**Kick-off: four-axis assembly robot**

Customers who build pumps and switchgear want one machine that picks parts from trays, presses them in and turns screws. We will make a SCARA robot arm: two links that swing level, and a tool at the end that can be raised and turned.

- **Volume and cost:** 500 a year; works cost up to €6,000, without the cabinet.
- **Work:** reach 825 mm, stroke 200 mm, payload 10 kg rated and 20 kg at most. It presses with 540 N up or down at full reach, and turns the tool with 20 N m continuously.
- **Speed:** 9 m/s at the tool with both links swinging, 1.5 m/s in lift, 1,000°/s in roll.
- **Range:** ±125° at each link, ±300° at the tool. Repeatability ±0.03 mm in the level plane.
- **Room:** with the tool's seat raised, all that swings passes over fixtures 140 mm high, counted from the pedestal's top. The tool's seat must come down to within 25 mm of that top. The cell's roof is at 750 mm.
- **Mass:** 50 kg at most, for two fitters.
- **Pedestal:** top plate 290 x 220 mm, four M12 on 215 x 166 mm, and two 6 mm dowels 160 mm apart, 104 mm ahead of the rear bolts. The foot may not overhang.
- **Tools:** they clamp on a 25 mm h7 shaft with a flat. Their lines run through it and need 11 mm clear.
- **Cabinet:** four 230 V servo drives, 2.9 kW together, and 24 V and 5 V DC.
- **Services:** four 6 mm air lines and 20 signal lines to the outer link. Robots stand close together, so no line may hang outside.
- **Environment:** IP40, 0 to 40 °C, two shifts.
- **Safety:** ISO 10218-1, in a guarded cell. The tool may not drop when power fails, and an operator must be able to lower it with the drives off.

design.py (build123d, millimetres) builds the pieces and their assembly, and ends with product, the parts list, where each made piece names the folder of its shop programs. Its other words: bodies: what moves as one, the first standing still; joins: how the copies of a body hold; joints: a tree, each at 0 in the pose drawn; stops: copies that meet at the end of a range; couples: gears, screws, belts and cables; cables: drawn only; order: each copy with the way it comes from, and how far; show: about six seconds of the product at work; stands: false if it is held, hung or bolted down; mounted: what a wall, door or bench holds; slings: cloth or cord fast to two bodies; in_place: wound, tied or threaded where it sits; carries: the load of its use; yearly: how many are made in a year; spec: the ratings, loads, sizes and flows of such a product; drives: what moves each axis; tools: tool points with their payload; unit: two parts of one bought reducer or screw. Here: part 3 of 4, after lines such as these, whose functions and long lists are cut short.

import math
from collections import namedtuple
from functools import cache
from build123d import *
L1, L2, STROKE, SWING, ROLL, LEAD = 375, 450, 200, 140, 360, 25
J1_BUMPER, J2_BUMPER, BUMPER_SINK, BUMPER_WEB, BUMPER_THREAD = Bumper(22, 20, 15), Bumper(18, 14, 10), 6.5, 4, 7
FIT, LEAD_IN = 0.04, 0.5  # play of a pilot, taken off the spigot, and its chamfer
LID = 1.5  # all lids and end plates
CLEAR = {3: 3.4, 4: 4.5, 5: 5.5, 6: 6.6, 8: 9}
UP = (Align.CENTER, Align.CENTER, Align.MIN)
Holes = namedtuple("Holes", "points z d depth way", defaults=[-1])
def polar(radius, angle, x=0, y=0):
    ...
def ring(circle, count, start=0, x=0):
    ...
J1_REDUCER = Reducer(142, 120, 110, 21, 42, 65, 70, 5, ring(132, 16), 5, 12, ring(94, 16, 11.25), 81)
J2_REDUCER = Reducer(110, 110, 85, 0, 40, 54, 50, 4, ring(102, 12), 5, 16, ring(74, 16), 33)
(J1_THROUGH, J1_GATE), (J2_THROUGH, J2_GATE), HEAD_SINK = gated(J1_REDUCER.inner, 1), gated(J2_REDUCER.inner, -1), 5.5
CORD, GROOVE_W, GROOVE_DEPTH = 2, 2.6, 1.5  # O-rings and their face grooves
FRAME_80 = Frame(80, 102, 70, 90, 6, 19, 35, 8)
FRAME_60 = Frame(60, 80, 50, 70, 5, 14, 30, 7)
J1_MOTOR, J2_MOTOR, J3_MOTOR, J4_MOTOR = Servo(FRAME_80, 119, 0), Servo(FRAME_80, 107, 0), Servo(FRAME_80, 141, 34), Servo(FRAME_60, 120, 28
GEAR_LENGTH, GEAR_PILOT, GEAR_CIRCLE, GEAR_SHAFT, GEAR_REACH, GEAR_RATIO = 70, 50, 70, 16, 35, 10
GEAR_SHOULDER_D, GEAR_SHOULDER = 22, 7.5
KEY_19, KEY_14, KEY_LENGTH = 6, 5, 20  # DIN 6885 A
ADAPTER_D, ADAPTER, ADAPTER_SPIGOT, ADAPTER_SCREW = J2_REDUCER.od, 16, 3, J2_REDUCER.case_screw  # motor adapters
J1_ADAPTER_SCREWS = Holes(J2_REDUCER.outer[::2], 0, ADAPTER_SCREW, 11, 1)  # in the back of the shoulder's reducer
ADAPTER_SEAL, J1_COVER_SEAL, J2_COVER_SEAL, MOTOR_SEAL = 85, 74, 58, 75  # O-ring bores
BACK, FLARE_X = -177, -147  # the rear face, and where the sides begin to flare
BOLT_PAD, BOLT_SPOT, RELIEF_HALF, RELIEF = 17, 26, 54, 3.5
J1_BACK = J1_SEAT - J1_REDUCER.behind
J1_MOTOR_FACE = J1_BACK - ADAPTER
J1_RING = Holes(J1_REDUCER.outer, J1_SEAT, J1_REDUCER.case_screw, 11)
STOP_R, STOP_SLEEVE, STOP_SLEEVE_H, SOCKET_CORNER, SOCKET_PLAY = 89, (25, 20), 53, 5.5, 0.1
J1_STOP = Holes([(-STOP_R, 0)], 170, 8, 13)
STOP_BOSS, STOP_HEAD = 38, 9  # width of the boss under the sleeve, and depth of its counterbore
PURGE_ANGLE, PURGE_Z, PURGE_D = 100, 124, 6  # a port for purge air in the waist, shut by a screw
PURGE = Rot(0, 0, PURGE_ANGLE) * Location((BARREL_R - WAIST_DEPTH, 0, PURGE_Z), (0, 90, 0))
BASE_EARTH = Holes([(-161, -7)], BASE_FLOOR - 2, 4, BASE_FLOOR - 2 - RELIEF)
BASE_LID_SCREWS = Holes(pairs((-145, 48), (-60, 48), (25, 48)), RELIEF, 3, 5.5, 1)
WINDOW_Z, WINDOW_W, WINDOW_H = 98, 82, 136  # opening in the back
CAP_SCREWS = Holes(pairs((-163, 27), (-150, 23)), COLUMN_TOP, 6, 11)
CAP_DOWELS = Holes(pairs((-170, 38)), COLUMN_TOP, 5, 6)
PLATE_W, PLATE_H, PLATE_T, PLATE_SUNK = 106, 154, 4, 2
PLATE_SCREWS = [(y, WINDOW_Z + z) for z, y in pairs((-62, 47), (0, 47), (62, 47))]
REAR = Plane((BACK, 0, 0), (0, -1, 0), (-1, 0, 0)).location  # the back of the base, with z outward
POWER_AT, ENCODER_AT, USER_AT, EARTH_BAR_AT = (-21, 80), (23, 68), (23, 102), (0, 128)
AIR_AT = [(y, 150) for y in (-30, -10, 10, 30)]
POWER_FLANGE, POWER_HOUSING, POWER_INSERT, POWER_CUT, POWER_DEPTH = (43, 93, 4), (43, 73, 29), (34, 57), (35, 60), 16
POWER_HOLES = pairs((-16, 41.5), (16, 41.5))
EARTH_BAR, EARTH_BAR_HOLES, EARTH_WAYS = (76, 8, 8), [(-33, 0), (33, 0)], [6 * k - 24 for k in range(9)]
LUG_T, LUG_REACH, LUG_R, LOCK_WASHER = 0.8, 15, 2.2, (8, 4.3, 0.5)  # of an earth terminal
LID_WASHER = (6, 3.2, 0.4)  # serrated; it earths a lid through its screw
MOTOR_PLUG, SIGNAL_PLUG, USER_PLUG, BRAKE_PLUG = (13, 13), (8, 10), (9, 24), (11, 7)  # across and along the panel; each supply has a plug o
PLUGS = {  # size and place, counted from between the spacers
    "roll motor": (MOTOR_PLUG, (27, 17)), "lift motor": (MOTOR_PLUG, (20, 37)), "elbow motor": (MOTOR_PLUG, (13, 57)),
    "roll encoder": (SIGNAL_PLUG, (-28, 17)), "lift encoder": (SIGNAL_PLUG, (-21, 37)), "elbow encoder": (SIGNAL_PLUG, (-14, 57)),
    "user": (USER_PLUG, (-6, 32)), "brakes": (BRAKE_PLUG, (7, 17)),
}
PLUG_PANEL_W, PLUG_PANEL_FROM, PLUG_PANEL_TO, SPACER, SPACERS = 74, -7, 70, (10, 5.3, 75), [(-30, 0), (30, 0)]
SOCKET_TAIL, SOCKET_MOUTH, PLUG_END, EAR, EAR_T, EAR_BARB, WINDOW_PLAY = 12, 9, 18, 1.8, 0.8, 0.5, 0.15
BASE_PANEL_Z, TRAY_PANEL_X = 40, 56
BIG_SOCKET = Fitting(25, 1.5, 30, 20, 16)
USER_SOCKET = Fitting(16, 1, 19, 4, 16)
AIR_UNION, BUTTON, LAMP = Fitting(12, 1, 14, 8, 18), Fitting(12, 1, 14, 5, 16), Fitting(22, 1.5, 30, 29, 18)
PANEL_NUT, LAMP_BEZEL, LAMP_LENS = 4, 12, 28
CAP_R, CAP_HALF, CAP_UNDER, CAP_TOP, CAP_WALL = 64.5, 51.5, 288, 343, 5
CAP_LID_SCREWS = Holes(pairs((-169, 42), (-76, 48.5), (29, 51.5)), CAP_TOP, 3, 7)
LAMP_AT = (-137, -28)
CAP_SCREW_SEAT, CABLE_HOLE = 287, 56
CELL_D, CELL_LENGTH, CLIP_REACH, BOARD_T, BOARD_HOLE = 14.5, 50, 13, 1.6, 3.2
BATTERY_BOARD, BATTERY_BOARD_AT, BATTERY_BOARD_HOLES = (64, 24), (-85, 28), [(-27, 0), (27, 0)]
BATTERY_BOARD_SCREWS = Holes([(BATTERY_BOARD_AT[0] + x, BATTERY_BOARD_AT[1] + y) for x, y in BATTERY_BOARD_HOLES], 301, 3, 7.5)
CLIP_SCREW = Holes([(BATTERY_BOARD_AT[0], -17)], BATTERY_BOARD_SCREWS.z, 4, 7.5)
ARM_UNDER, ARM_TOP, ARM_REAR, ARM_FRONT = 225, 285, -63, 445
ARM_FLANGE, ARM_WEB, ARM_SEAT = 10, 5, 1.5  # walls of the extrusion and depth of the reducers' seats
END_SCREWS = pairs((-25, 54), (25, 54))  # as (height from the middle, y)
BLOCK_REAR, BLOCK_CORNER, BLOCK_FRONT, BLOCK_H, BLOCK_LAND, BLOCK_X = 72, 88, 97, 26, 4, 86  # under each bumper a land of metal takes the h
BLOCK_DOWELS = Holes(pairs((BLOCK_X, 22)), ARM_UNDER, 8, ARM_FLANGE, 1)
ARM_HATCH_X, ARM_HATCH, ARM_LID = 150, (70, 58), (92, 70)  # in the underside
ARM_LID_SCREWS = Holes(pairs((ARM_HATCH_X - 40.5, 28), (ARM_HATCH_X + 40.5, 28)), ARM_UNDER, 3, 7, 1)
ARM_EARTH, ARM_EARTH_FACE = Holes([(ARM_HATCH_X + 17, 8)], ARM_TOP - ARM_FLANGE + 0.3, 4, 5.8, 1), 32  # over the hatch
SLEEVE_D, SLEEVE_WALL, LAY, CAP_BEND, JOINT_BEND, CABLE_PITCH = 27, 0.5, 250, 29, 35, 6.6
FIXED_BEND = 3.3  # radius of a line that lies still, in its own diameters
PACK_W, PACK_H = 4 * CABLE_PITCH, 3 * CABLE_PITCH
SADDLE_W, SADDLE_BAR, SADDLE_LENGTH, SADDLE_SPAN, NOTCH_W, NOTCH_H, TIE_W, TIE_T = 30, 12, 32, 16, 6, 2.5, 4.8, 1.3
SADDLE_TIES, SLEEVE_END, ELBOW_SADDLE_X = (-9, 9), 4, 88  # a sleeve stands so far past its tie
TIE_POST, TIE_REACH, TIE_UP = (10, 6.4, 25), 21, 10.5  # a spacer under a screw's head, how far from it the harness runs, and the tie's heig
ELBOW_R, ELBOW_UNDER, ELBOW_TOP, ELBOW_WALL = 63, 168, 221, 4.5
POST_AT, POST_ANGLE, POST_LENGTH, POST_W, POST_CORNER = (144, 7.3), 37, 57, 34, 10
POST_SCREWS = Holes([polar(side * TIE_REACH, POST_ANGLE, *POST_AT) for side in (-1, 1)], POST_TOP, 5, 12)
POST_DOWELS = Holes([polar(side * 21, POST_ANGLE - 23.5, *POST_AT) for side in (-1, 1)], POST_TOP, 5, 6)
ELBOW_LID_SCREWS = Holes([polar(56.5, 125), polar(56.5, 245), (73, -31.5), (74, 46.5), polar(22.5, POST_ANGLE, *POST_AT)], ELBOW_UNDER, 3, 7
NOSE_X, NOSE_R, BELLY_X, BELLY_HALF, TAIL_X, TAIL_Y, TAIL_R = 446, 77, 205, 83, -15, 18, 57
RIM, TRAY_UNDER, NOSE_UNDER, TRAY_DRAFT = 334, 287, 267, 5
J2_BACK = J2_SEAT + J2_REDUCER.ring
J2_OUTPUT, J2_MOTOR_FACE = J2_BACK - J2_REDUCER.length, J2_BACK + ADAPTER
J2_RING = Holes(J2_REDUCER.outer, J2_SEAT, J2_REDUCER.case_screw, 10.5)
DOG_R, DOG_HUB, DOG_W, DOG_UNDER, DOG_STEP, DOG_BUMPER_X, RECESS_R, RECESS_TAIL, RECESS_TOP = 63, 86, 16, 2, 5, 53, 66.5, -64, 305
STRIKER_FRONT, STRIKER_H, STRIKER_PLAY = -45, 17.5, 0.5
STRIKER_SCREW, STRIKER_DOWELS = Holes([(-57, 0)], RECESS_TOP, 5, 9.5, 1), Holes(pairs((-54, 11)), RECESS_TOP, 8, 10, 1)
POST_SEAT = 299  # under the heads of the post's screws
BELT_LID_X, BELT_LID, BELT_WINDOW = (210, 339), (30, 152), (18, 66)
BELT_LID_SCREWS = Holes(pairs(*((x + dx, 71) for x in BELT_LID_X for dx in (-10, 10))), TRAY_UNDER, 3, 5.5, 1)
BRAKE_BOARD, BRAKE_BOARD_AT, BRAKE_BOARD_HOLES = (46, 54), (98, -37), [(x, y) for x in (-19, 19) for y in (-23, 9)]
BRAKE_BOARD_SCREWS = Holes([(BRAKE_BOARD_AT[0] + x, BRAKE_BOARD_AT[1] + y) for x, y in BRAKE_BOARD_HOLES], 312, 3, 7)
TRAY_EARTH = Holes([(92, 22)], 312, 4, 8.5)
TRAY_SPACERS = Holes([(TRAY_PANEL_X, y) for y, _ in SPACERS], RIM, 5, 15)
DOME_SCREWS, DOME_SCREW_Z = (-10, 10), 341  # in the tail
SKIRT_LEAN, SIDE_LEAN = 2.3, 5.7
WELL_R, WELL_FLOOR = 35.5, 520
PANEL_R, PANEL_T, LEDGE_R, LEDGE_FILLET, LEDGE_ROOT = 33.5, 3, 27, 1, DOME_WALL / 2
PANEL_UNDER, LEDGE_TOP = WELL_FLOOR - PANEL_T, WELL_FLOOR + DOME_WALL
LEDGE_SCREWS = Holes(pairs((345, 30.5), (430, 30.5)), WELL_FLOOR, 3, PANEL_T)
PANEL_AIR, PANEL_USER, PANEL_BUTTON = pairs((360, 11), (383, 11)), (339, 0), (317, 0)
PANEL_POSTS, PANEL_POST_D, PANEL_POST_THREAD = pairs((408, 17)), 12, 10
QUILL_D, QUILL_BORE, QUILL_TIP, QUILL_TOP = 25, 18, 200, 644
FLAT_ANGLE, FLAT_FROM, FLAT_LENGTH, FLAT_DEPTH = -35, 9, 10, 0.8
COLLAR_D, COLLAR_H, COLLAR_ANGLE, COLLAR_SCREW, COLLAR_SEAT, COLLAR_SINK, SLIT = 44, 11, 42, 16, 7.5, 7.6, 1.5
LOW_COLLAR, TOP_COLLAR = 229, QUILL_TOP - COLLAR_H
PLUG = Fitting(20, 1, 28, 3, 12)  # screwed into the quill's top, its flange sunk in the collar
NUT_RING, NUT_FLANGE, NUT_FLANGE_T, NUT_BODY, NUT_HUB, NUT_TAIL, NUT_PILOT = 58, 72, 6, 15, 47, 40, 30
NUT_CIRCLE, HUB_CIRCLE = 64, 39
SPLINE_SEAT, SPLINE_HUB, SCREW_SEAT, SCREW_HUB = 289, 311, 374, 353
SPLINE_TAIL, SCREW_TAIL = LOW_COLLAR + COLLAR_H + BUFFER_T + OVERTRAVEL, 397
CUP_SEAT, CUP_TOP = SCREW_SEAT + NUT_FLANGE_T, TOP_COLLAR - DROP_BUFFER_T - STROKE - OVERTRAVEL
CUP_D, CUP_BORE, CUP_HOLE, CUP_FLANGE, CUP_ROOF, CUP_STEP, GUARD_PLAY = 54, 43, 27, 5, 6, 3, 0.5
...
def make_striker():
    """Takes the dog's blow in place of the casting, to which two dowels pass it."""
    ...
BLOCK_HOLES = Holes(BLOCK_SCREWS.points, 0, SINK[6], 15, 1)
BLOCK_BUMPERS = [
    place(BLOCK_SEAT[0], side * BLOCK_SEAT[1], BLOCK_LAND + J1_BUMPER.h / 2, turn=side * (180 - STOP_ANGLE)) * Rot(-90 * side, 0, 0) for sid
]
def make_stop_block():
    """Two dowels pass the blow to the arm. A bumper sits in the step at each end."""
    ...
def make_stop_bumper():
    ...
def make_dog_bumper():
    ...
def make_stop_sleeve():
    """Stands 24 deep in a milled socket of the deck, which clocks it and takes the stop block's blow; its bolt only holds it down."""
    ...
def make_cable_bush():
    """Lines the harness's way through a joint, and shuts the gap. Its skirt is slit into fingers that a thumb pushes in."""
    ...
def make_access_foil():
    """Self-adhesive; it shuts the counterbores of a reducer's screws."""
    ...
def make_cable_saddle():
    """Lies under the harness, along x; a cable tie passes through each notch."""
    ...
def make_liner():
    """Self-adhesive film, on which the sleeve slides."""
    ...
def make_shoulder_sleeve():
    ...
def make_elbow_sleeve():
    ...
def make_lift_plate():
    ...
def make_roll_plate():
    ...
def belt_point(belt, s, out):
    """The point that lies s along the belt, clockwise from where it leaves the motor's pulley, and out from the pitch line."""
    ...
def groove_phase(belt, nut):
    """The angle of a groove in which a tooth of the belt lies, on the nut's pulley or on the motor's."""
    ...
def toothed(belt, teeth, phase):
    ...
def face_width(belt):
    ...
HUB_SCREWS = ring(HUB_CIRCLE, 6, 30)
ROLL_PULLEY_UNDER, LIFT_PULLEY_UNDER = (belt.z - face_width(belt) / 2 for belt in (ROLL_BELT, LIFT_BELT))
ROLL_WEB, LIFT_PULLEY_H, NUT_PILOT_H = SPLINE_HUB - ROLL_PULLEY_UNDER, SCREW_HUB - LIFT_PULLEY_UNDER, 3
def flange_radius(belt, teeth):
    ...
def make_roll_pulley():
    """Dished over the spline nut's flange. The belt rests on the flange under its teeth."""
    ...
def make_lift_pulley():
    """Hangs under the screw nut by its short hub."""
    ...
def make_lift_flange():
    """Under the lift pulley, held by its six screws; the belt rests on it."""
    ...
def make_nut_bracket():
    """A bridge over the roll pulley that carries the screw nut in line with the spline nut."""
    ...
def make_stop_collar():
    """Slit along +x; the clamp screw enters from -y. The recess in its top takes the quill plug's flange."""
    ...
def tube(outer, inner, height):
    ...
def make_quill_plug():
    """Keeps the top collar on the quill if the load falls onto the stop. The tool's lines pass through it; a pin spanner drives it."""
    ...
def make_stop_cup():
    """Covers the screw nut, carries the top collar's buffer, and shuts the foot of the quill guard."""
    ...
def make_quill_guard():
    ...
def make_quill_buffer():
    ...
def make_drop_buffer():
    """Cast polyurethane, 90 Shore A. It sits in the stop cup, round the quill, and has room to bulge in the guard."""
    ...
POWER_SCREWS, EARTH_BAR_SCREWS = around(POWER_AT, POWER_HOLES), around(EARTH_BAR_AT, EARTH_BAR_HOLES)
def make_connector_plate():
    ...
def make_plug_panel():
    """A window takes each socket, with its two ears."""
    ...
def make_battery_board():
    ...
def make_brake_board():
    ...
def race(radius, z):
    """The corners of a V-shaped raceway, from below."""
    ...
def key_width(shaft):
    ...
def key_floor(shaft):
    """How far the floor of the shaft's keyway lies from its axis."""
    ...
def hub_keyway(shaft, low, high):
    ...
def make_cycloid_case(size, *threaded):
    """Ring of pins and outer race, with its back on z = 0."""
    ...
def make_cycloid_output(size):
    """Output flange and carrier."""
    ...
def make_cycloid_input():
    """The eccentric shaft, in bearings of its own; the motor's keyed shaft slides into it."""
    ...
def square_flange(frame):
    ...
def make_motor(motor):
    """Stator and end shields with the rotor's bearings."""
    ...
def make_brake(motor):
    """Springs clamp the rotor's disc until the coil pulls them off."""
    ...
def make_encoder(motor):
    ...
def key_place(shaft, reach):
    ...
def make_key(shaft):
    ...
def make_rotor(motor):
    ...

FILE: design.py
GEAR_THREADS = Holes(ring(GEAR_CIRCLE, 4, 45), 0, 5, 10)
GEAR_MOTOR_THREADS = Holes(ring(FRAME_60.circle, 4, 45), -GEAR_LENGTH, FRAME_60.screw, 12, 1)
GEAR_SHAFT_THREAD = Holes([(0, 0)], GEAR_REACH, 6, 16)


def make_gearhead():
    """Ring gear and case, with the output face on z = 0. Two taper roller bearings carry the shaft."""
    with BuildPart() as case:
        prism(square_flange(FRAME_60), -GEAR_LENGTH, 0)
        disc(GEAR_PILOT - FIT, -1, 3)
        drill(GEAR_THREADS)
        drill(GEAR_MOTOR_THREADS)
        bore(FRAME_60.pilot, -GEAR_LENGTH, 4 - GEAR_LENGTH)
        shaft = GEAR_SHOULDER_D / 2 + 0.04
        turned((0, 3), (shaft, 3), (shaft, -11.8), (20.2, -11.8), (20.2, -42.2), (12.04, -42.2), (12.04, -GEAR_LENGTH), (0, -GEAR_LENGTH), mode=Mode.SUBTRACT)
    return case.part


def make_gearhead_output():
    """Planet carrier and keyed shaft, with a shoulder and an end thread for the pinion."""
    shaft, shoulder = GEAR_SHAFT / 2, GEAR_SHOULDER_D / 2
    with BuildPart() as carrier:
        turned(
            (0, GEAR_REACH), (shaft - 0.5, GEAR_REACH), (shaft, GEAR_REACH - 0.5), (shaft, GEAR_SHOULDER), (shoulder, GEAR_SHOULDER),
            (shoulder, -12), (20, -12), (20, -33), (5.2, -33), (5.2, -19.8), (0, -19.8),
        )
        add(key_place(GEAR_SHAFT, GEAR_REACH) * make_key(GEAR_SHAFT), mode=Mode.SUBTRACT)
        drill(GEAR_SHAFT_THREAD)
    return carrier.part


def make_gearhead_input():
    """Sun pinion, with a keyed hub for the motor's shaft."""
    shaft, end = FRAME_60.shaft / 2, FRAME_60.reach - GEAR_LENGTH
    with BuildPart() as sun:
        turned((0, -20), (5, -20), (5, -33.2), (15, -33.2), (15, -42), (12, -42), (12, 6 - GEAR_LENGTH), (shaft, 6 - GEAR_LENGTH), (shaft, end), (0, end))
        hub_keyway(FRAME_60.shaft, 6 - GEAR_LENGTH, end)
    return sun.part


def hub_radius(shaft):
    return key_floor(shaft) + key_width(shaft) + 7


SET_SCREWS = [(0, key_floor(FRAME_80.shaft) + KEY_19), (90, FRAME_80.shaft / 2)]  # of the lift pinion: one bears on the key, one on the shaft


def pinion_length(belt, hub):
    return hub + 2 * PULLEY_FLANGE + face_width(belt)


def pinion_body(belt, shaft, hub):
    """Flanged, with the hub's end on z = 0. It hangs upside down."""
    length = pinion_length(belt, hub)
    prism(toothed(belt, belt.small, -groove_phase(belt, False)), hub + PULLEY_FLANGE, length - PULLEY_FLANGE)
    Cylinder(hub_radius(shaft), hub, align=UP)
    with Locations((0, 0, hub), (0, 0, length - PULLEY_FLANGE)):
        Cylinder(flange_radius(belt, belt.small), PULLEY_FLANGE, align=UP)
    bore(shaft, 0, length)
    hub_keyway(shaft, 0, length)


def make_lift_pinion():
    with BuildPart() as pulley:
        pinion_body(LIFT_BELT, FRAME_80.shaft, LIFT_HUB)
        with Locations([Rot(0, 0, turn) * Location((0, 0, LIFT_HUB / 2), (0, 90, 0)) for turn, _ in SET_SCREWS]):
            Cylinder(2.5, hub_radius(FRAME_80.shaft), align=UP, mode=Mode.SUBTRACT)
    return pulley.part


def make_roll_pinion():
    """Steel, half a millimetre longer than its seat: an end screw clamps it against the shaft's shoulder."""
    with BuildPart() as pulley:
        pinion_body(ROLL_BELT, GEAR_SHAFT, ROLL_HUB)
    return pulley.part


def make_belt(belt):
    """The motor's pulley turns about the origin, and the nut's lies along +x."""
    pitch, back, land = belt.form[:3]
    tooth = [(-u, depth) for u, depth in BELT_TOOTH[::-1]] + BELT_TOOTH
    inside = [belt_point(belt, (k + u) % belt.teeth * pitch, -land - depth * pitch) for k in range(belt.teeth) for u, depth in tooth]
    r1, r2, span = pitch_radius(belt, belt.small), pitch_radius(belt, belt.large), centres(belt)
    angle = 90 - math.degrees(math.asin((r1 - r2) / span))
    with BuildSketch() as loop:
        with BuildLine():
            small = ThreePointArc(*[polar(r1 + back, a) for a in (angle, 180, -angle)])
            large = ThreePointArc(*[polar(r2 + back, a, span) for a in (angle, 0, -angle)])
            Line(small @ 0, large @ 0)
            Line(small @ 1, large @ 1)
        make_face()
        Polygon(*inside[::-1], align=None, mode=Mode.SUBTRACT)
    with BuildPart() as band:
        extrude(loop.sketch, belt.width / 2, both=True)
    return band.part


def quill_section(play=0):
    """Three straight grooves carry the roll."""
    with BuildSketch() as section:
        Circle(QUILL_D / 2 + play)
        with PolarLocations(QUILL_D / 2 + 0.8, 3, 30):
            Circle(1.6 - play, mode=Mode.SUBTRACT)
    return section.sketch


QUILL_LENGTH = QUILL_TOP - PLUG.high - QUILL_TIP
QUILL_THREAD = Holes([(0, 0)], QUILL_LENGTH, PLUG.d, PLUG.length + 3)


def make_quill():
    length = QUILL_LENGTH
    with BuildPart() as quill:
        prism(quill_section(), 0, length)
        with BuildPart(mode=Mode.INTERSECT):
            disc(QUILL_D + 0.2, 0, length)
        bore(QUILL_BORE, 0, length)
        drill(QUILL_THREAD)
        with Locations(place(*polar(QUILL_D / 2 - FLAT_DEPTH, FLAT_ANGLE), FLAT_FROM, turn=FLAT_ANGLE)):
            Box(5, 20, FLAT_LENGTH, align=(Align.MIN, Align.CENTER, Align.MIN), mode=Mode.SUBTRACT)
    return quill.part


def make_nut_ring():
    """The outer ring of a rotary nut's angular contact bearing, with its flange on z = 0."""
    inner, body, flange = NUT_HUB / 2 + 0.05, NUT_RING / 2 - FIT / 2, NUT_FLANGE / 2
    with BuildPart() as outer:
        turned(
            (inner, -NUT_BODY), (body - 0.5, -NUT_BODY), (body, 0.5 - NUT_BODY), (body, 0), (flange, 0), (flange, NUT_FLANGE_T),
            (inner, NUT_FLANGE_T), *race(inner, -5)[::-1],
        )
        drill(Holes(ring(NUT_CIRCLE, 6), NUT_FLANGE_T, CLEAR[4], NUT_FLANGE_T))
    return outer.part


def hub_threads(face):
    return Holes(HUB_SCREWS, face, 4, 11, -1 if face > 0 else 1)


def make_spline_nut():
    hub, tail, pilot, face, end = NUT_HUB / 2, NUT_TAIL / 2, (NUT_PILOT - FIT) / 2, SPLINE_HUB - SPLINE_SEAT, SPLINE_TAIL - SPLINE_SEAT
    with BuildPart() as nut:
        turned(
            (0, end), (tail, end), (tail, -NUT_BODY), (hub, -NUT_BODY), *race(hub, -5), (hub, face), (pilot, face),
            (pilot, face + NUT_PILOT_H), (0, face + NUT_PILOT_H),
        )
        prism(quill_section(0.02), end, face + NUT_PILOT_H, Mode.SUBTRACT)
        drill(hub_threads(face))
    return nut.part


def make_screw_nut():
    hub, tail, pilot, face, end = NUT_HUB / 2, NUT_TAIL / 2, (NUT_PILOT - FIT) / 2, SCREW_HUB - SCREW_SEAT, SCREW_TAIL - SCREW_SEAT
    with BuildPart() as nut:
        turned(
            (0, face - NUT_PILOT_H), (pilot, face - NUT_PILOT_H), (pilot, face), (hub, face), *race(hub, -5), (hub, NUT_FLANGE_T),
            (tail, NUT_FLANGE_T), (tail, end), (0, end),
        )
        bore(QUILL_D + FIT, face - NUT_PILOT_H, end)
        drill(hub_threads(face))
    return nut.part


def barrel(fitting):
    """The threaded part of a fitting, behind the panel's face at z = 0."""
    turned((0, 0), (fitting.d / 2, 0), (fitting.d / 2, 0.5 - fitting.length), (fitting.d / 2 - 0.5, -fitting.length), (0, -fitting.length))


def hexagon(flats, low, high, mode=Mode.ADD):
    with BuildSketch() as sketch:
        RegularPolygon(flats / 2, 6, major_radius=False)
    prism(sketch.sketch, low, high, mode)


def make_socket(fitting):
    with BuildPart() as socket:
        barrel(fitting)
        disc(fitting.head, 0, 3)
        disc(fitting.d - 2, 0, fitting.high)
        bore(fitting.d - 6, 2, fitting.high)
    return socket.part


def make_power_socket():
    """Bulkhead housing with its insert; the flange lies on z = 0."""
    with BuildPart() as socket:
        prism(oblong(*POWER_FLANGE[:2], 4), 0, POWER_FLANGE[2])
        prism(oblong(*POWER_HOUSING[:2], 4), 0, POWER_HOUSING[2])
        prism(oblong(POWER_HOUSING[0] - 6, POWER_HOUSING[1] - 6, 2), POWER_HOUSING[2] - 12, POWER_HOUSING[2], Mode.SUBTRACT)
        prism(oblong(*POWER_INSERT, 2), -POWER_DEPTH, POWER_HOUSING[2] - 2)
        drill(Holes(POWER_HOLES, POWER_FLANGE[2], CLEAR[4], POWER_FLANGE[2]))
    return socket.part


def make_line_socket(size):
    """Pushed through the panel, whose back is z = 0, until its two ears spring out behind it."""
    across, half = size[0], size[1] / 2
    out, root = half + EAR, 1 - SOCKET_TAIL
    ear = [
        (half, root), (out, root), (out, -4), (out + WINDOW_PLAY + EAR_BARB, -0.1), (out, -0.1), (out, LID - 0.3),
        (out - EAR_T, LID - 0.3), (out - EAR_T, root + 1.5), (half, root + 1.5),
    ]
    with BuildPart() as socket:
        with BuildSketch(Plane.YZ):
            Polygon(*ear, align=None)
        extrude(amount=2, both=True)
        mirror(about=Plane.XZ)
        prism(oblong(*size, 0.5), -SOCKET_TAIL, SOCKET_MOUTH)
        prism(oblong(across, 2 * (out + 1), 0.5), LID, LID + 1.5)
        prism(oblong(across - 2, 2 * half - 2, 0.5), 0, SOCKET_MOUTH, Mode.SUBTRACT)
    return socket.part


def make_line_plug(size):
    """Small enough to pass the harness's ducts and bushes beside the other lines."""
    with BuildPart() as plug:
        prism(oblong(size[0] - 2.1, size[1] - 2.1, 0.5), 0.5, SOCKET_MOUTH)
        prism(oblong(*size, 0.5), SOCKET_MOUTH, PLUG_END)
    return plug.part


def make_earth_bar():
    """Each way takes one conductor from above, under a clamp screw of its own."""
    length, width, height = EARTH_BAR
    with BuildPart() as bar:
        Box(length, width, height, align=UP)
        drill(Holes(EARTH_BAR_HOLES, height, CLEAR[4], height))
        drill(Holes([(x, 0) for x in EARTH_WAYS], height, 3, height - 1))
        with Locations([Location((x, -width / 2, height / 2), (90, 0, 0)) for x in EARTH_WAYS]):
            Cylinder(2.5, 2.5, align=UP)
    return bar.part


def make_air_union():
    """Bulkhead union for 6 mm tube."""
    with BuildPart() as union:
        barrel(AIR_UNION)
        hexagon(AIR_UNION.head, 0, AIR_UNION.high - 3.5)
        disc(9, 0, AIR_UNION.high)
        disc(12, AIR_UNION.high - 2, AIR_UNION.high)
        bore(4.5, -AIR_UNION.length, AIR_UNION.high)
        bore(6, -2, AIR_UNION.high)
    return union.part


def make_release_button():
    with BuildPart() as button:
        barrel(BUTTON)
        disc(BUTTON.head, 0, 2)
        disc(8.5, 0, BUTTON.high)
    return button.part


def make_lamp():
    with BuildPart() as lamp:
        Cylinder(LAMP_LENS / 2, LAMP.high, align=UP)
        fillet(edges_at(lamp, LAMP.high), LAMP_LENS / 2 - 0.5)
        Cylinder(LAMP.head / 2, LAMP_BEZEL, align=UP)
        barrel(LAMP)
    return lamp.part


def make_panel_nut(fitting):
    with BuildPart() as nut:
        hexagon(fitting.d + 3, -PANEL_NUT, 0)
        bore(fitting.d, -PANEL_NUT, 0)
    return nut.part


def make_cell():
    with BuildPart() as cell:
        disc(CELL_D, -CELL_LENGTH / 2, CELL_LENGTH / 2)
    return cell.part


def make_cell_clip():
    """A P-clip with its screw hole at the origin and its loop toward +y."""
    with BuildPart() as clip:
        with BuildSketch(Plane.YZ):
            with Locations((CLIP_REACH, CELL_D / 2 + 1)):
                Circle(CELL_D / 2 + 1)
            with Locations((-5, 0)):
                Rectangle(CLIP_REACH + 5, 2, align=Align.MIN)
            with Locations((CLIP_REACH, CELL_D / 2 + 1)):
                Circle(CELL_D / 2 - 0.01, mode=Mode.SUBTRACT)
        extrude(amount=5, both=True)
        bore(CLEAR[4], 0, 2)
    return clip.part


def tie_band(inside, head, turn):
    """A cable tie drawn tight round an outline, with its tail cut off."""
    with BuildSketch() as band:
        offset(inside, TIE_T)
        add(inside, mode=Mode.SUBTRACT)
    with BuildPart() as tie:
        extrude(band.sketch, TIE_W / 2, both=True)
        with Locations(place(*head, turn=turn)):
            Box(6, 8, 8, align=(Align.MIN, Align.CENTER, Align.CENTER))
    return tie.part


def make_cable_tie():
    """Round saddle and sleeve; x runs across the saddle and y up from its foot."""
    half, r = SADDLE_W / 2, SLEEVE_D / 2
    touch = math.degrees(math.acos(r / math.hypot(half, r)) - math.atan2(r, half))
    right, top, left = (polar(r, angle, 0, SADDLE_BAR + r) for angle in (touch, 90, 180 - touch))
    with BuildSketch() as inside:
        with BuildLine():
            Polyline(left, (-half, SADDLE_BAR), (-half, NOTCH_H), (half, NOTCH_H), (half, SADDLE_BAR), right)
            ThreePointArc(right, top, left)
        make_face()
    return tie_band(inside.sketch, (half + 0.2, SADDLE_BAR), 0)

def make_cap_tie():
    """Round a tie post at the origin and the sleeve, which lies toward +x."""
    post, r = TIE_POST[0] / 2, SLEEVE_D / 2
    touch = math.degrees(math.acos((post - r) / TIE_REACH))
    with BuildSketch() as inside:
        with BuildLine():
            small = ThreePointArc(*[polar(post, angle) for angle in (touch, 180, -touch)])
            large = ThreePointArc(*[polar(r, angle, TIE_REACH) for angle in (touch, 0, -touch)])
            Line(small @ 0, large @ 0)
            Line(small @ 1, large @ 1)
        make_face()
    return tie_band(inside.sketch, (TIE_REACH + r + 0.2, 0), 0)


def make_post_tie():
    """Round a tie post at the origin and the harness, which lies toward +x."""
    r, near, far, half = TIE_POST[0] / 2, TIE_REACH - PACK_W / 2, TIE_REACH + PACK_W / 2 + 0.2, PACK_H / 2 + 0.2
    touch = math.degrees(math.atan2(half, near) + math.acos(r / math.hypot(near, half)))
    with BuildSketch() as inside:
        with BuildLine():
            Polyline(polar(r, -touch), (near, -half), (far, -half), (far, half), (near, half), polar(r, touch))
            ThreePointArc(polar(r, touch), (-r, 0), polar(r, -touch))
        make_face()
        fillet(inside.vertices().filter_by(lambda v: v.X > near - 1), 3)
    return tie_band(inside.sketch, (far + 0.2, 0), 0)


def make_ring_terminal():
    with BuildPart() as terminal:
        Cylinder(4, LUG_T, align=UP)
        Box(8, 4, LUG_T, align=(Align.MIN, Align.CENTER, Align.MIN))
        with Locations(Location((LUG_REACH - 8, 0, LUG_R), (0, 90, 0))):
            Cylinder(LUG_R, 8, align=UP)
        bore(4.3, 0, LUG_T)
    return terminal.part


def make_o_ring(seal):
    with BuildPart() as seal_ring:
        Torus((seal + CORD) / 2, CORD / 2)
    return seal_ring.part


def make_dowel(holes):
    with BuildPart() as dowel:
        disc(holes.d, 0, 2 * holes.depth)
    return dowel.part


HEADS = {  # across, high and key, by standard and thread
    "ISO4762": {3: (5.5, 3, 2.5), 4: (7, 4, 3), 5: (8.5, 5, 4), 6: (10, 6, 5), 8: (13, 8, 6)},
    "ISO7380": {3: (5.7, 1.65, 2), 4: (7.6, 2.2, 2.5), 5: (9.5, 2.75, 3), 6: (10.5, 3.3, 4)},
    "ISO4026": {4: (4, 0, 2), 5: (5, 0, 2.5)},
}


@cache
def make_screw(standard, d, length):
    head, high, key = HEADS[standard][d]
    r, rim = d / 2, head / 2
    top = {
        "ISO4762": [(r, 0), (rim, 0), (rim, 0.9 * high), (0.9 * rim, high), (0, high)],
        "ISO7380": [(r, 0), (rim, 0), (rim, 0.15 * high), (0.8 * rim, 0.65 * high), (0.48 * rim, high), (0, high)],
        "ISO4026": [(r, 0), (0, 0)],
    }[standard]
    with BuildPart() as screw:
        turned((0, -length), (0.8 * r, -length), (r, 0.2 * r - length), *top)
        hexagon(key, top[-1][1] - 0.45 * d, top[-1][1], Mode.SUBTRACT)
    return screw.part


# ---------------------------------------------------------------- where everything stands

ELBOW, QUILL = place(L1), place(L1 + L2)
J1_BACK_AT, J2_BACK_AT, J2_COVER_AT = place(z=J1_BACK), place(L1, 0, J2_BACK, True), place(L1, 0, J2_OUTPUT, True)
J1_MOTOR_AT, J2_MOTOR_AT = place(z=J1_MOTOR_FACE, turn=180), ELBOW * place(z=J2_MOTOR_FACE, flip=True)
J3_MOTOR_AT = ELBOW * place(LIFT_X, 0, LIFT_FACE, True, -90)
J4_MOTOR_AT = ELBOW * place(ROLL_X, 0, ROLL_FACE + GEAR_LENGTH, True, -90)
LIFT_SHAFT_AT, ROLL_SHAFT_AT, GEARHEAD_AT = (ELBOW * place(x, 0, z, True) for x, z in ((LIFT_X, LIFT_FACE), (ROLL_X, ROLL_FACE + GEAR_LENGTH), (ROLL_X, ROLL_FACE)))
LIFT_PINION_AT, ROLL_PINION_AT = (
    ELBOW * place(x, 0, belt.z + face_width(belt) / 2 + PULLEY_FLANGE + hub, True)
    for x, belt, hub in ((LIFT_X, LIFT_BELT, LIFT_HUB), (ROLL_X, ROLL_BELT, ROLL_HUB))
)
COLLARS_AT = [QUILL * place(z=z, turn=COLLAR_ANGLE) for z in (LOW_COLLAR, TOP_COLLAR)]
END_PLATES_AT = [Location((x, 0, ARM_MIDDLE), (0, turn, 0)) for x, turn in ((ARM_REAR, -90), (ARM_FRONT, 90))]
TAIL_AT = ELBOW * Location((TAIL_X - TAIL_R + (DOME_SCREW_Z - 4 - RIM) * math.tan(math.radians(SKIRT_LEAN)), 0, DOME_SCREW_Z), (0, -90, 0))


def spots(points, z, flip=False, within=Location()):
    return [within * place(x, y, z, flip) for x, y in points]


def lifted(places, height):
    return [at * Pos(0, 0, height) for at in places]


BLOCK_AT, STRIKER_AT = place(z=ARM_UNDER - BLOCK_H), ELBOW * place(z=RECESS_TOP - STRIKER_H)
BUMPERS_AT = [BLOCK_AT * at for at in BLOCK_BUMPERS] + [J2_COVER_AT * at for at in DOG_BUMPERS]
STOP_DOWELS_AT = spots(BLOCK_DOWELS.points, ARM_UNDER - BLOCK_DOWELS.depth) + spots(STRIKER_DOWELS.points, RECESS_TOP - STRIKER_DOWELS.depth, within=ELBOW)
DOWELS_AT = [
    at for dowels, within in ((BRACKET_DOWELS, ELBOW), (POST_DOWELS, ELBOW), (CAP_DOWELS, place()))
    for at in spots(dowels.points, dowels.z - dowels.depth, within=within)
]
SADDLES_AT = [place(ARM_HATCH_X, 0, ARM_UNDER), ELBOW * place(ELBOW_SADDLE_X, 0, ELBOW_UNDER)]
LINERS_AT = [place(-55, 0, CAP_TOP, True), place(50, 0, ARM_UNDER + ARM_FLANGE), place(L1 - 50, 0, ARM_TOP - ARM_FLANGE, True), place(L1 + 10, 0, ELBOW_UNDER)]
BASE_PANEL_AT = REAR * place(0, BASE_PANEL_Z, -SPACER[2], True, 180)
TRAY_PANEL_AT = ELBOW * place(TRAY_PANEL_X, 0, RIM + SPACER[2] + LID, True, 90)
SPACERS_AT = [spots(SPACERS, -SPACER[2], within=BASE_PANEL_AT), spots(TRAY_SPACERS.points, RIM, within=ELBOW)]
PLUGS_AT = {  # by size. In the tray the brakes' line goes straight to its plug on the brake board
    size: [
        panel * place(*at) for panel in (BASE_PANEL_AT, TRAY_PANEL_AT) for name, (other, at) in PLUGS.items()
        if other == size and (panel is BASE_PANEL_AT or name != "brakes")
    ]
    for size in (MOTOR_PLUG, SIGNAL_PLUG, USER_PLUG, BRAKE_PLUG)
}
TIE_POSTS_AT = [place(*CAP_SCREWS.points[-1], CAP_SCREW_SEAT, turn=-90), ELBOW * place(*POST_SCREWS.points[0], POST_SEAT, turn=POST_ANGLE)]
EARTH_BAR_PLACE, CLIP_AT = REAR * place(*EARTH_BAR_AT, 0, True), place(*CLIP_SCREW.points[0], CLIP_SCREW.z, turn=180)
EARTHS_AT = [
    place(*BASE_EARTH.points[0], BASE_EARTH.z, turn=90),
    place(*ARM_EARTH.points[0], ARM_EARTH.z, True, -90),
    ELBOW * place(*TRAY_EARTH.points[0], TRAY_EARTH.z),
]
LOCK_WASHERS = lifted(EARTHS_AT, LUG_T) + spots(EARTH_BAR_HOLES, EARTH_BAR[2], within=EARTH_BAR_PLACE)
LOCK_WASHERS += [at for saddle in SADDLES_AT for at in spots(SADDLE_THREADS.points, -LID, True, saddle)]
EARTH_SCREWS = lifted(LOCK_WASHERS, LOCK_WASHER[2])
CAP_LID_WASHERS, ARM_LID_WASHERS = spots(CAP_LID_SCREWS.points, CAP_TOP + LID), spots(ARM_LID_SCREWS.points, ARM_UNDER - LID, True)
ELBOW_LID_WASHERS = spots(ELBOW_LID_SCREWS.points, ELBOW_UNDER - LID, True, ELBOW)
PINION_WASHER = ROLL_PINION_AT * Pos(0, 0, pinion_length(ROLL_BELT, ROLL_HUB))
PLATE_WASHERS = spots(ROLL_PADS.points, ROLL_FACE, within=ELBOW) + spots(LIFT_PADS.points, LIFT_FACE, within=ELBOW)
JACK_SLEEVES = [at for pads in (ROLL_PADS, LIFT_PADS) for at in spots(pads.points[:2], pads.z, within=ELBOW)]
BASE_UNIONS, PANEL_UNIONS = spots(AIR_AT, PLATE_T, within=REAR), spots(PANEL_AIR, WELL_FLOOR, within=ELBOW)
USER_SOCKETS = [REAR * place(*USER_AT, PLATE_T), ELBOW * place(*PANEL_USER, WELL_FLOOR)]
ENCODER_SOCKET_AT = REAR * place(*ENCODER_AT, PLATE_T)
BUTTON_AT, LAMP_PLACE = ELBOW * place(*PANEL_BUTTON, WELL_FLOOR), place(*LAMP_AT, CAP_TOP + LID)

Screws = namedtuple("Screws", "standard d length places")
CAP, DOMED, GRUB = "ISO4762", "ISO7380", "ISO4026"
# Cap screws are class 12.9. Earth screws, the saddles' screws and those of the lids beside the harness have serrated washers on bare metal.
# Every other screw but those of lids and dome goes in with medium thread locker.
SCREWS = {
    "Shoulder motor screw": Screws(CAP, 6, 16, spots(MOTOR_THREADS.points, -FRAME_80.flange, True, J1_MOTOR_AT)),
    "Shoulder adapter screw": Screws(CAP, ADAPTER_SCREW, 25, spots(J1_ADAPTER_SCREWS.points, J1_MOTOR_FACE, True)),
    "Shoulder ring screw": Screws(CAP, J1_RING.d, 30, spots(J1_RING.points, J1_BACK + J1_REDUCER.ring)),
    "Shoulder cover screw": Screws(CAP, J1_REDUCER.screw, 12, spots(J1_GATE, J1_OUTPUT + J1_COVER - HEAD_SINK)),
    "Shoulder output screw": Screws(CAP, J1_REDUCER.screw, 70, spots(J1_THROUGH, ARM_TOP - HEAD_SINK)),
    "Shoulder stop bolt": Screws(CAP, 8, 55, spots(J1_STOP.points, J1_STOP.z + STOP_SLEEVE_H - STOP_HEAD)),
    "Stop block screw": Screws(CAP, 6, 20, spots(BLOCK_HOLES.points, BLOCK_HOLES.depth, True, BLOCK_AT)),
    "Bumper screw": Screws(DOMED, 3, 10, lifted(BUMPERS_AT, BUMPER_WEB)),
    "Striker screw": Screws(CAP, STRIKER_SCREW.d, 20, spots(STRIKER_HOLE.points, HEAD_SINK, True, STRIKER_AT)),
    "Cap screw": Screws(CAP, 6, 25, spots(CAP_SCREWS.points[:-1], CAP_SCREW_SEAT)),
    "Cap tie screw": Screws(CAP, 6, 50, lifted(TIE_POSTS_AT[:1], TIE_POST[2])),
    "Cap lid screw": Screws(DOMED, 3, 8, lifted(CAP_LID_WASHERS, LID_WASHER[2])),
    "Base lid screw": Screws(DOMED, 3, 6, spots(BASE_LID_SCREWS.points, RELIEF - LID, True)),
    "Purge screw": Screws(DOMED, PURGE_D, 8, [PURGE]),
    "Connector plate screw": Screws(DOMED, 4, 12, spots(PLATE_SCREWS, PLATE_T, within=REAR)),
    "Power socket screw": Screws(DOMED, 4, 8, spots(POWER_SCREWS, PLATE_T + POWER_FLANGE[2], within=REAR)),
    "Terminal screw": Screws(DOMED, 4, 12, EARTH_SCREWS[3:5]),
    "Base spacer screw": Screws(CAP, 5, 80, lifted(SPACERS_AT[0], SPACER[2] + LID)),
    "Tray spacer screw": Screws(CAP, 5, 90, lifted(SPACERS_AT[1], SPACER[2] + LID)),
    "Earth screw": Screws(DOMED, 4, 8, [EARTH_SCREWS[0], EARTH_SCREWS[2]]),
    "Arm earth screw": Screws(DOMED, 4, 6, [EARTH_SCREWS[1]]),
    "Clip screw": Screws(DOMED, 4, 8, lifted([CLIP_AT], 2)),
    "Battery board screw": Screws(DOMED, 3, 8, spots(BATTERY_BOARD_SCREWS.points, BATTERY_BOARD_SCREWS.z + BOARD_T)),
    "End plate screw": Screws(DOMED, 3, 8, [at for end in END_PLATES_AT for at in spots(END_SCREWS, LID, within=end)]),
    "Arm lid screw": Screws(DOMED, 3, 8, lifted(ARM_LID_WASHERS, LID_WASHER[2])),
    "Arm saddle screw": Screws(DOMED, 4, 12, EARTH_SCREWS[5:]),
    "Elbow cover screw": Screws(CAP, J2_REDUCER.screw, 30, spots(J2_GATE, J2_COVER - HEAD_SINK, within=J2_COVER_AT)),
    "Elbow output screw": Screws(CAP, J2_REDUCER.screw, 90, spots(J2_THROUGH, ARM_UNDER + HEAD_SINK, True, ELBOW)),
    "Elbow ring screw": Screws(CAP, J2_RING.d, 65, spots(J2_REDUCER.outer, J2_MOTOR_FACE, within=ELBOW)),
    "Elbow motor screw": Screws(CAP, 6, 16, spots(MOTOR_THREADS.points, -FRAME_80.flange, True, J2_MOTOR_AT)),
    "Post screw": Screws(CAP, 5, 20, spots(POST_SCREWS.points[1:], POST_SEAT, within=ELBOW)),
    "Post tie screw": Screws(CAP, 5, 45, lifted(TIE_POSTS_AT[1:], TIE_POST[2])),
    "Elbow lid screw": Screws(DOMED, 3, 8, lifted(ELBOW_LID_WASHERS, LID_WASHER[2])),
    "Belt lid screw": Screws(DOMED, 3, 6, spots(BELT_LID_SCREWS.points, TRAY_UNDER - LID, True, ELBOW)),
    "Brake board screw": Screws(DOMED, 3, 8, spots(BRAKE_BOARD_SCREWS.points, BRAKE_BOARD_SCREWS.z + BOARD_T, within=ELBOW)),
    "Spline ring screw": Screws(CAP, 4, 12, spots(SPLINE_SCREWS.points, SPLINE_SEAT + NUT_FLANGE_T, within=ELBOW)),
    "Screw ring screw": Screws(CAP, 4, 20, spots(SCREW_NUT_SCREWS.points, CUP_SEAT + CUP_FLANGE, within=ELBOW)),
    "Roll pulley screw": Screws(CAP, 4, 16, spots(HUB_SCREWS, SPLINE_HUB + PULLEY_WEB, within=QUILL)),
    "Lift pulley screw": Screws(CAP, 4, 25, spots(HUB_SCREWS, LIFT_PULLEY_UNDER - PULLEY_FLANGE, True, QUILL)),
    "Bracket screw": Screws(CAP, 6, 30, spots(BRACKET_SCREWS.points, LEG_SEAT, within=ELBOW)),
    "Motor plate screw": Screws(CAP, 6, 20, lifted(PLATE_WASHERS, SLOT_WASHER[2])),
    "Jack screw": Screws(GRUB, JACK_D, JACK_LENGTH, [at * Location((-JACK_SLEEVE[0] / 2 - JACK_LENGTH, 0, MOTOR_PLATE_T / 2), (0, -90, 0)) for at in JACK_SLEEVES]),
    "Lift motor screw": Screws(CAP, 6, 14, spots(MOTOR_THREADS.points, -FRAME_80.flange, True, J3_MOTOR_AT)),
    "Roll motor screw": Screws(CAP, 5, 16, spots(GEAR_MOTOR_THREADS.points, -FRAME_60.flange, True, J4_MOTOR_AT)),
    "Gearhead screw": Screws(DOMED, 5, 12, spots(GEAR_THREADS.points, MOTOR_PLATE_T, within=GEARHEAD_AT)),
    "Pinion set screw": Screws(GRUB, 5, 6, [LIFT_PINION_AT * Rot(0, 0, turn) * Location((seat + 6, 0, LIFT_HUB / 2), (0, 90, 0)) for turn, seat in SET_SCREWS]),
    "Pinion end screw": Screws(CAP, 6, 16, lifted([PINION_WASHER], END_WASHER[2])),
    "Collar screw": Screws(CAP, 4, 16, [at * Location((COLLAR_SCREW, -COLLAR_SEAT, COLLAR_H / 2), (90, 0, 0)) for at in COLLARS_AT]),
    "Post foot screw": Screws(CAP, 5, 20, spots(PANEL_POSTS, SCREW_SEAT - BRACKET_T, True, ELBOW)),
    "Panel screw": Screws(DOMED, 5, 10, spots(PANEL_POSTS, WELL_FLOOR, within=ELBOW)),
    "Dome screw": Screws(DOMED, 4, 12, spots([(0, y) for y in DOME_SCREWS], 0, within=TAIL_AT)),
    "Ledge screw": Screws(DOMED, 3, 6, spots(LEDGE_SCREWS.points, LEDGE_TOP, within=ELBOW)),
}


def at_each(places, piece):
    return [at * piece for at in places]


def screws(name):
    return at_each(SCREWS[name].places, make_screw(*SCREWS[name][:3]))


if __name__ == "__main__":
    squeezed = GROOVE_DEPTH / 2
    assembly = Compound(children=[
        place() * make_base(),  # Base-1
        place(z=RELIEF - LID) * make_base_lid(),  # Base lid-1
        J1_MOTOR_AT * make_motor(J1_MOTOR),  # Shoulder motor-1
        J1_MOTOR_AT * make_encoder(J1_MOTOR),  # Shoulder encoder-1
        J1_MOTOR_AT * make_rotor(J1_MOTOR),  # Shoulder rotor-1
        J1_BACK_AT * make_shoulder_adapter(),  # Shoulder adapter-1
        J1_BACK_AT * Pos(0, 0, -squeezed) * make_o_ring(ADAPTER_SEAL),  # Shoulder adapter seal-1
        J1_BACK_AT * make_cycloid_case(J1_REDUCER, J1_ADAPTER_SCREWS),  # Shoulder reducer case-1
        J1_BACK_AT * make_cycloid_output(J1_REDUCER),  # Shoulder reducer output-1
        J1_BACK_AT * Rot(0, 0, 180) * make_cycloid_input(),  # Shoulder reducer input-1
        place(z=J1_OUTPUT) * make_shoulder_cover(),  # Shoulder cover-1
        place(z=J1_OUTPUT + squeezed) * make_o_ring(J1_COVER_SEAL),  # Shoulder cover seal-1
        place(*J1_STOP.points[0], J1_STOP.z) * make_stop_sleeve(),  # Stop sleeve-1
        place() * make_shoulder_cap(),  # Shoulder cap-1
        place(z=CAP_TOP) * make_cap_lid(),  # Cap lid-1
        LAMP_PLACE * make_lamp(),  # Lamp-1
        LAMP_PLACE * Pos(0, 0, -LID) * make_panel_nut(LAMP),  # Lamp nut-1
        REAR * Pos(0, WINDOW_Z) * make_connector_plate(),  # Connector plate-1
        REAR * place(*POWER_AT, PLATE_T) * make_power_socket(),  # Power socket-1
        ENCODER_SOCKET_AT * make_socket(BIG_SOCKET),  # Encoder socket-1
        ENCODER_SOCKET_AT * Pos(0, 0, -PLATE_T) * make_panel_nut(BIG_SOCKET),  # Socket nut-1
        *at_each(USER_SOCKETS, make_socket(USER_SOCKET)),  # User socket
        *at_each(lifted(USER_SOCKETS[:1], -PLATE_T) + lifted(USER_SOCKETS[1:], -PANEL_T), make_panel_nut(USER_SOCKET)),  # User socket nut
        *at_each(BASE_UNIONS + PANEL_UNIONS, make_air_union()),  # Air union
        *at_each(lifted(BASE_UNIONS, -PLATE_T) + lifted([*PANEL_UNIONS, BUTTON_AT], -PANEL_T), make_panel_nut(AIR_UNION)),  # Panel nut
        EARTH_BAR_PLACE * make_earth_bar(),  # Earth bar-1
        *at_each(EARTHS_AT, make_ring_terminal()),  # Earth terminal
        *at_each(LOCK_WASHERS, tube(*LOCK_WASHER)),  # Lock washer
        *at_each(CAP_LID_WASHERS + ARM_LID_WASHERS + ELBOW_LID_WASHERS, tube(*LID_WASHER)),  # Lid washer
        *at_each([BASE_PANEL_AT, TRAY_PANEL_AT], make_plug_panel()),  # Plug panel
        *at_each(SPACERS_AT[0] + SPACERS_AT[1], tube(*SPACER)),  # Panel spacer
        *at_each(PLUGS_AT[MOTOR_PLUG], make_line_socket(MOTOR_PLUG)),  # Motor line socket
        *at_each(PLUGS_AT[MOTOR_PLUG], make_line_plug(MOTOR_PLUG)),  # Motor line plug
        *at_each(PLUGS_AT[SIGNAL_PLUG], make_line_socket(SIGNAL_PLUG)),  # Signal line socket
        *at_each(PLUGS_AT[SIGNAL_PLUG], make_line_plug(SIGNAL_PLUG)),  # Signal line plug
        *at_each(PLUGS_AT[USER_PLUG], make_line_socket(USER_PLUG)),  # User line socket
        *at_each(PLUGS_AT[USER_PLUG], make_line_plug(USER_PLUG)),  # User line plug
        *at_each(PLUGS_AT[BRAKE_PLUG], make_line_socket(BRAKE_PLUG)),  # Brake line socket
        *at_each(PLUGS_AT[BRAKE_PLUG], make_line_plug(BRAKE_PLUG)),  # Brake line plug
        CLIP_AT * make_cell_clip(),  # Cell clip-1
        CLIP_AT * Location((0, CLIP_REACH, CELL_D / 2 + 1), (0, 90, 0)) * make_cell(),  # Encoder cell-1
        place(*BATTERY_BOARD_AT, BATTERY_BOARD_SCREWS.z) * make_battery_board(),  # Battery board-1
        place() * make_inner_arm(),  # Inner arm-1
        place(z=ARM_MIDDLE - BOSS_H / 2) * make_shoulder_boss(),  # Shoulder boss-1
        place(L1, 0, ARM_MIDDLE - BOSS_H / 2) * make_elbow_boss(),  # Elbow boss-1
        *at_each(END_PLATES_AT, make_end_plate()),  # End plate
        *at_each([place(z=ARM_TOP), place(L1, 0, ARM_UNDER, True)], make_cable_bush()),  # Cable bush
        *at_each([place(z=ARM_TOP), place(L1, 0, ARM_UNDER, True)], make_access_foil()),  # Access foil
        SADDLES_AT[0] * Pos(0, 0, -LID) * make_arm_lid(),  # Arm lid-1
        *at_each(SADDLES_AT, make_cable_saddle()),  # Cable saddle
        *at_each([at * Plane.YZ.offset(x).location for at in SADDLES_AT for x in SADDLE_TIES], make_cable_tie()),  # Cable tie
        *at_each(TIE_POSTS_AT, tube(*TIE_POST)),  # Tie post
        TIE_POSTS_AT[0] * Pos(0, 0, TIE_UP) * make_cap_tie(),  # Cap tie-1
        TIE_POSTS_AT[1] * Pos(0, 0, TIE_UP) * make_post_tie(),  # Post tie-1
        place() * make_shoulder_sleeve(),  # Shoulder sleeve-1
        place() * make_elbow_sleeve(),  # Elbow sleeve-1
        *at_each(LINERS_AT, make_liner()),  # Liner
        BLOCK_AT * make_stop_block(),  # Stop block-1
        *at_each(STOP_DOWELS_AT, make_dowel(BLOCK_DOWELS)),  # Stop block dowel
        *at_each(BUMPERS_AT[:2], make_stop_bumper()),  # Stop bumper
        *at_each(BUMPERS_AT[2:], make_dog_bumper()),  # Dog bumper
        STRIKER_AT * make_striker(),  # Striker-1
        J2_COVER_AT * make_elbow_cover(),  # Elbow cover-1
        J2_COVER_AT * Pos(0, 0, squeezed) * make_o_ring(J2_COVER_SEAL),  # Elbow cover seal-1
        J2_BACK_AT * make_cycloid_case(J2_REDUCER),  # Elbow reducer case-1
        J2_BACK_AT * make_cycloid_output(J2_REDUCER),  # Elbow reducer output-1
        J2_BACK_AT * make_cycloid_input(),  # Elbow reducer input-1
        J2_BACK_AT * make_elbow_adapter(),  # Elbow adapter-1
        J2_BACK_AT * Pos(0, 0, -squeezed) * make_o_ring(ADAPTER_SEAL),  # Elbow adapter seal-1
        J2_MOTOR_AT * make_motor(J2_MOTOR),  # Elbow motor-1
        J2_MOTOR_AT * make_encoder(J2_MOTOR),  # Elbow encoder-1
        J2_MOTOR_AT * make_rotor(J2_MOTOR),  # Elbow rotor-1
        *at_each([at * Pos(0, 0, squeezed) for at in (J1_MOTOR_AT, J2_MOTOR_AT)], make_o_ring(MOTOR_SEAL)),  # Motor seal
        *at_each([at * key_place(FRAME_80.shaft, FRAME_80.reach) for at in (J1_MOTOR_AT, J2_MOTOR_AT, LIFT_SHAFT_AT)], make_key(FRAME_80.shaft)),  # Motor key
        *at_each(PLATE_WASHERS, tube(*SLOT_WASHER)),  # Slot washer
        *at_each(JACK_SLEEVES, tube(*JACK_SLEEVE)),  # Jack sleeve
        ELBOW * make_tray(),  # Tray-1
        ELBOW * make_elbow_housing(),  # Elbow housing-1
        ELBOW * place(z=ELBOW_UNDER - LID) * make_elbow_lid(),  # Elbow lid-1
        *at_each([ELBOW * place(x, 0, TRAY_UNDER - LID) for x in BELT_LID_X], make_belt_lid()),  # Belt lid
        ELBOW * place(*BRAKE_BOARD_AT, BRAKE_BOARD_SCREWS.z) * make_brake_board(),  # Brake board-1
        ELBOW * place(ROLL_X, 0, ROLL_PADS.z) * make_roll_plate(),  # Roll plate-1

        GEARHEAD_AT * make_gearhead(),  # Gearhead-1
        GEARHEAD_AT * make_gearhead_output(),  # Gearhead carrier-1
        GEARHEAD_AT * make_gearhead_input(),  # Gearhead sun-1
        *at_each([GEARHEAD_AT * key_place(GEAR_SHAFT, GEAR_REACH), ROLL_SHAFT_AT * key_place(FRAME_60.shaft, FRAME_60.reach)], make_key(GEAR_SHAFT)),  # Gearhead key
        J4_MOTOR_AT * make_motor(J4_MOTOR),  # Roll motor-1
        J4_MOTOR_AT * make_brake(J4_MOTOR),  # Roll brake-1
        J4_MOTOR_AT * make_encoder(J4_MOTOR),  # Roll encoder-1
        ROLL_SHAFT_AT * make_rotor(J4_MOTOR),  # Roll rotor-1
        ROLL_PINION_AT * make_roll_pinion(),  # Roll pinion-1
        PINION_WASHER * tube(*END_WASHER),  # Pinion washer-1
        ELBOW * place(ROLL_X, 0, ROLL_BELT.z) * make_belt(ROLL_BELT),  # Roll belt-1
        QUILL * place(z=ROLL_PULLEY_UNDER) * make_roll_pulley(),  # Roll pulley-1
        QUILL * place(z=SPLINE_SEAT) * make_nut_ring(),  # Spline nut ring-1
        QUILL * place(z=SPLINE_SEAT) * make_spline_nut(),  # Spline nut-1
        ELBOW * place(LIFT_X, 0, LIFT_PADS.z) * make_lift_plate(),  # Lift plate-1
        J3_MOTOR_AT * make_motor(J3_MOTOR),  # Lift motor-1
        J3_MOTOR_AT * make_brake(J3_MOTOR),  # Lift brake-1
        J3_MOTOR_AT * make_encoder(J3_MOTOR),  # Lift encoder-1
        LIFT_SHAFT_AT * make_rotor(J3_MOTOR),  # Lift rotor-1
        LIFT_PINION_AT * make_lift_pinion(),  # Lift pinion-1
        ELBOW * place(LIFT_X, 0, LIFT_BELT.z) * make_belt(LIFT_BELT),  # Lift belt-1
        QUILL * place(z=LIFT_PULLEY_UNDER) * make_lift_pulley(),  # Lift pulley-1
        QUILL * place(z=LIFT_PULLEY_UNDER - PULLEY_FLANGE) * make_lift_flange(),  # Lift flange-1
        QUILL * place(z=SCREW_SEAT) * make_nut_ring(),  # Screw nut ring-1
        QUILL * place(z=SCREW_SEAT) * make_screw_nut(),  # Screw nut-1
        ELBOW * make_nut_bracket(),  # Nut bracket-1
        *at_each(DOWELS_AT, make_dowel(BRACKET_DOWELS)),  # Dowel
        QUILL * place(z=QUILL_TIP) * make_quill(),  # Quill-1
        *at_each(COLLARS_AT, make_stop_collar()),  # Stop collar
        QUILL * place(z=LOW_COLLAR + COLLAR_H) * make_quill_buffer(),  # Quill buffer-1
        QUILL * place(z=CUP_TOP) * make_drop_buffer(),  # Drop buffer-1
        QUILL * place(z=QUILL_TOP - PLUG.high) * make_quill_plug(),  # Quill plug-1
        QUILL * place(z=CUP_SEAT) * make_stop_cup(),  # Stop cup-1
        *at_each(spots(PANEL_POSTS, SCREW_SEAT, within=ELBOW), make_panel_post()),  # Panel post
        ELBOW * make_dome(),  # Dome-1
        ELBOW * place(z=PANEL_UNDER) * make_port_panel(),  # Port panel-1
        QUILL * place(z=WELL_FLOOR - GUARD_LENGTH) * make_quill_guard(),  # Quill guard-1
        BUTTON_AT * make_release_button(),  # Release button-1
        *screws("Shoulder motor screw"),  # Shoulder motor screw
        *screws("Shoulder adapter screw"),  # Shoulder adapter screw
        *screws("Shoulder ring screw"),  # Shoulder ring screw
        *screws("Shoulder cover screw"),  # Shoulder cover screw
        *screws("Shoulder output screw"),  # Shoulder output screw
        *screws("Shoulder stop bolt"),  # Shoulder stop bolt
        *screws("Stop block screw"),  # Stop block screw
        *screws("Bumper screw"),  # Bumper screw
        *screws("Striker screw"),  # Striker screw
        *screws("Cap screw"),  # Cap screw
        *screws("Cap tie screw"),  # Cap tie screw
        *screws("Cap lid screw"),  # Cap lid screw
        *screws("Base lid screw"),  # Base lid screw
        *screws("Purge screw"),  # Purge screw
        *screws("Connector plate screw"),  # Connector plate screw
        *screws("Power socket screw"),  # Power socket screw
        *screws("Terminal screw"),  # Terminal screw
        *screws("Base spacer screw"),  # Base spacer screw
        *screws("Tray spacer screw"),  # Tray spacer screw
        *screws("Earth screw"),  # Earth screw
        *screws("Arm earth screw"),  # Arm earth screw
        *screws("Clip screw"),  # Clip screw
        *screws("Battery board screw"),  # Battery board screw
        *screws("End plate screw"),  # End plate screw
        *screws("Arm saddle screw"),  # Arm saddle screw
        *screws("Arm lid screw"),  # Arm lid screw
        *screws("Elbow cover screw"),  # Elbow cover screw
        *screws("Elbow output screw"),  # Elbow output screw
        *screws("Elbow ring screw"),  # Elbow ring screw
        *screws("Elbow motor screw"),  # Elbow motor screw
        *screws("Post screw"),  # Post screw
        *screws("Post tie screw"),  # Post tie screw
        *screws("Elbow lid screw"),  # Elbow lid screw
        *screws("Belt lid screw"),  # Belt lid screw
        *screws("Brake board screw"),  # Brake board screw
        *screws("Spline ring screw"),  # Spline ring screw
        *screws("Screw ring screw"),  # Screw ring screw
        *screws("Roll pulley screw"),  # Roll pulley screw
        *screws("Lift pulley screw"),  # Lift pulley screw
        *screws("Bracket screw"),  # Bracket screw
        *screws("Motor plate screw"),  # Motor plate screw
        *screws("Jack screw"),  # Jack screw
        *screws("Lift motor screw"),  # Lift motor screw
        *screws("Roll motor screw"),  # Roll motor screw
        *screws("Gearhead screw"),  # Gearhead screw
        *screws("Pinion set screw"),  # Pinion set screw
        *screws("Pinion end screw"),  # Pinion end screw
        *screws("Collar screw"),  # Collar screw
        *screws("Post foot screw"),  # Post foot screw
        *screws("Panel screw"),  # Panel screw
        *screws("Dome screw"),  # Dome screw
        *screws("Ledge screw"),  # Ledge screw
    ])


# ---------------------------------------------------------------- cables


def bends(d, body, *corners):
    """A cable's stations on one body, through corners that are each rounded."""
    points = [Vector(corner) for corner in corners]
    headings = [(b - a).normalized() for a, b in zip(points, points[1:])]
    stations = [(points[0], headings[0])]
    for at, before, after in zip(points[1:], headings, headings[1:]):
        cut = FIXED_BEND * d * math.tan(math.radians(before.get_angle(after)) / 2)
        stations += [(at - before * cut, before), (at + after * cut, after)]
    stations.append((points[-1], headings[-1]))
    inner = [b for a, b in zip(stations, stations[1:-1]) if min((b[0] - a[0]).length, (b[0] - points[-1]).length) > 1.5]
    return [(body, *station) for station in (stations[0], *inner, stations[-1])]


def cable(d, finish, stations):
    return {"d": d, "finish": finish, "through": [[body, [round(v, 2) for v in at], [round(v, 3) for v in heading]] for body, at, heading in stations]}


def in_base(d, finish, *corners):
    return cable(d, finish, bends(d, "base", *corners))


def from_elbow(*corners):
    return [(L1 + x, y, z) for x, y, z in corners]


def in_tray(d, finish, *corners):
    return cable(d, finish, bends(d, "outer arm", *from_elbow(*corners)))


def from_plate(at, depth, across=0, up=0, out=23):
    """The straight start of a lead, from the back of a socket or a union on the connector plate."""
    return [(BACK - PLATE_T + depth + length, across - at[0], at[1] + up) for length in (0, out)]


def power_pin(across, up, out=23):
    return from_plate(POWER_AT, POWER_DEPTH, across, up, out)


def encoder_pin(across, up, out=23):
    return from_plate(ENCODER_AT, BIG_SOCKET.length, across, up, out)


def earth_way(k, out=23):
    return from_plate(EARTH_BAR_AT, PLATE_T + EARTH_BAR[2], EARTH_WAYS[k], 0, out)


POWER, SIGNAL, EARTH, AIR = "orange rubber", "green rubber", "yellow rubber", "blue plastic"
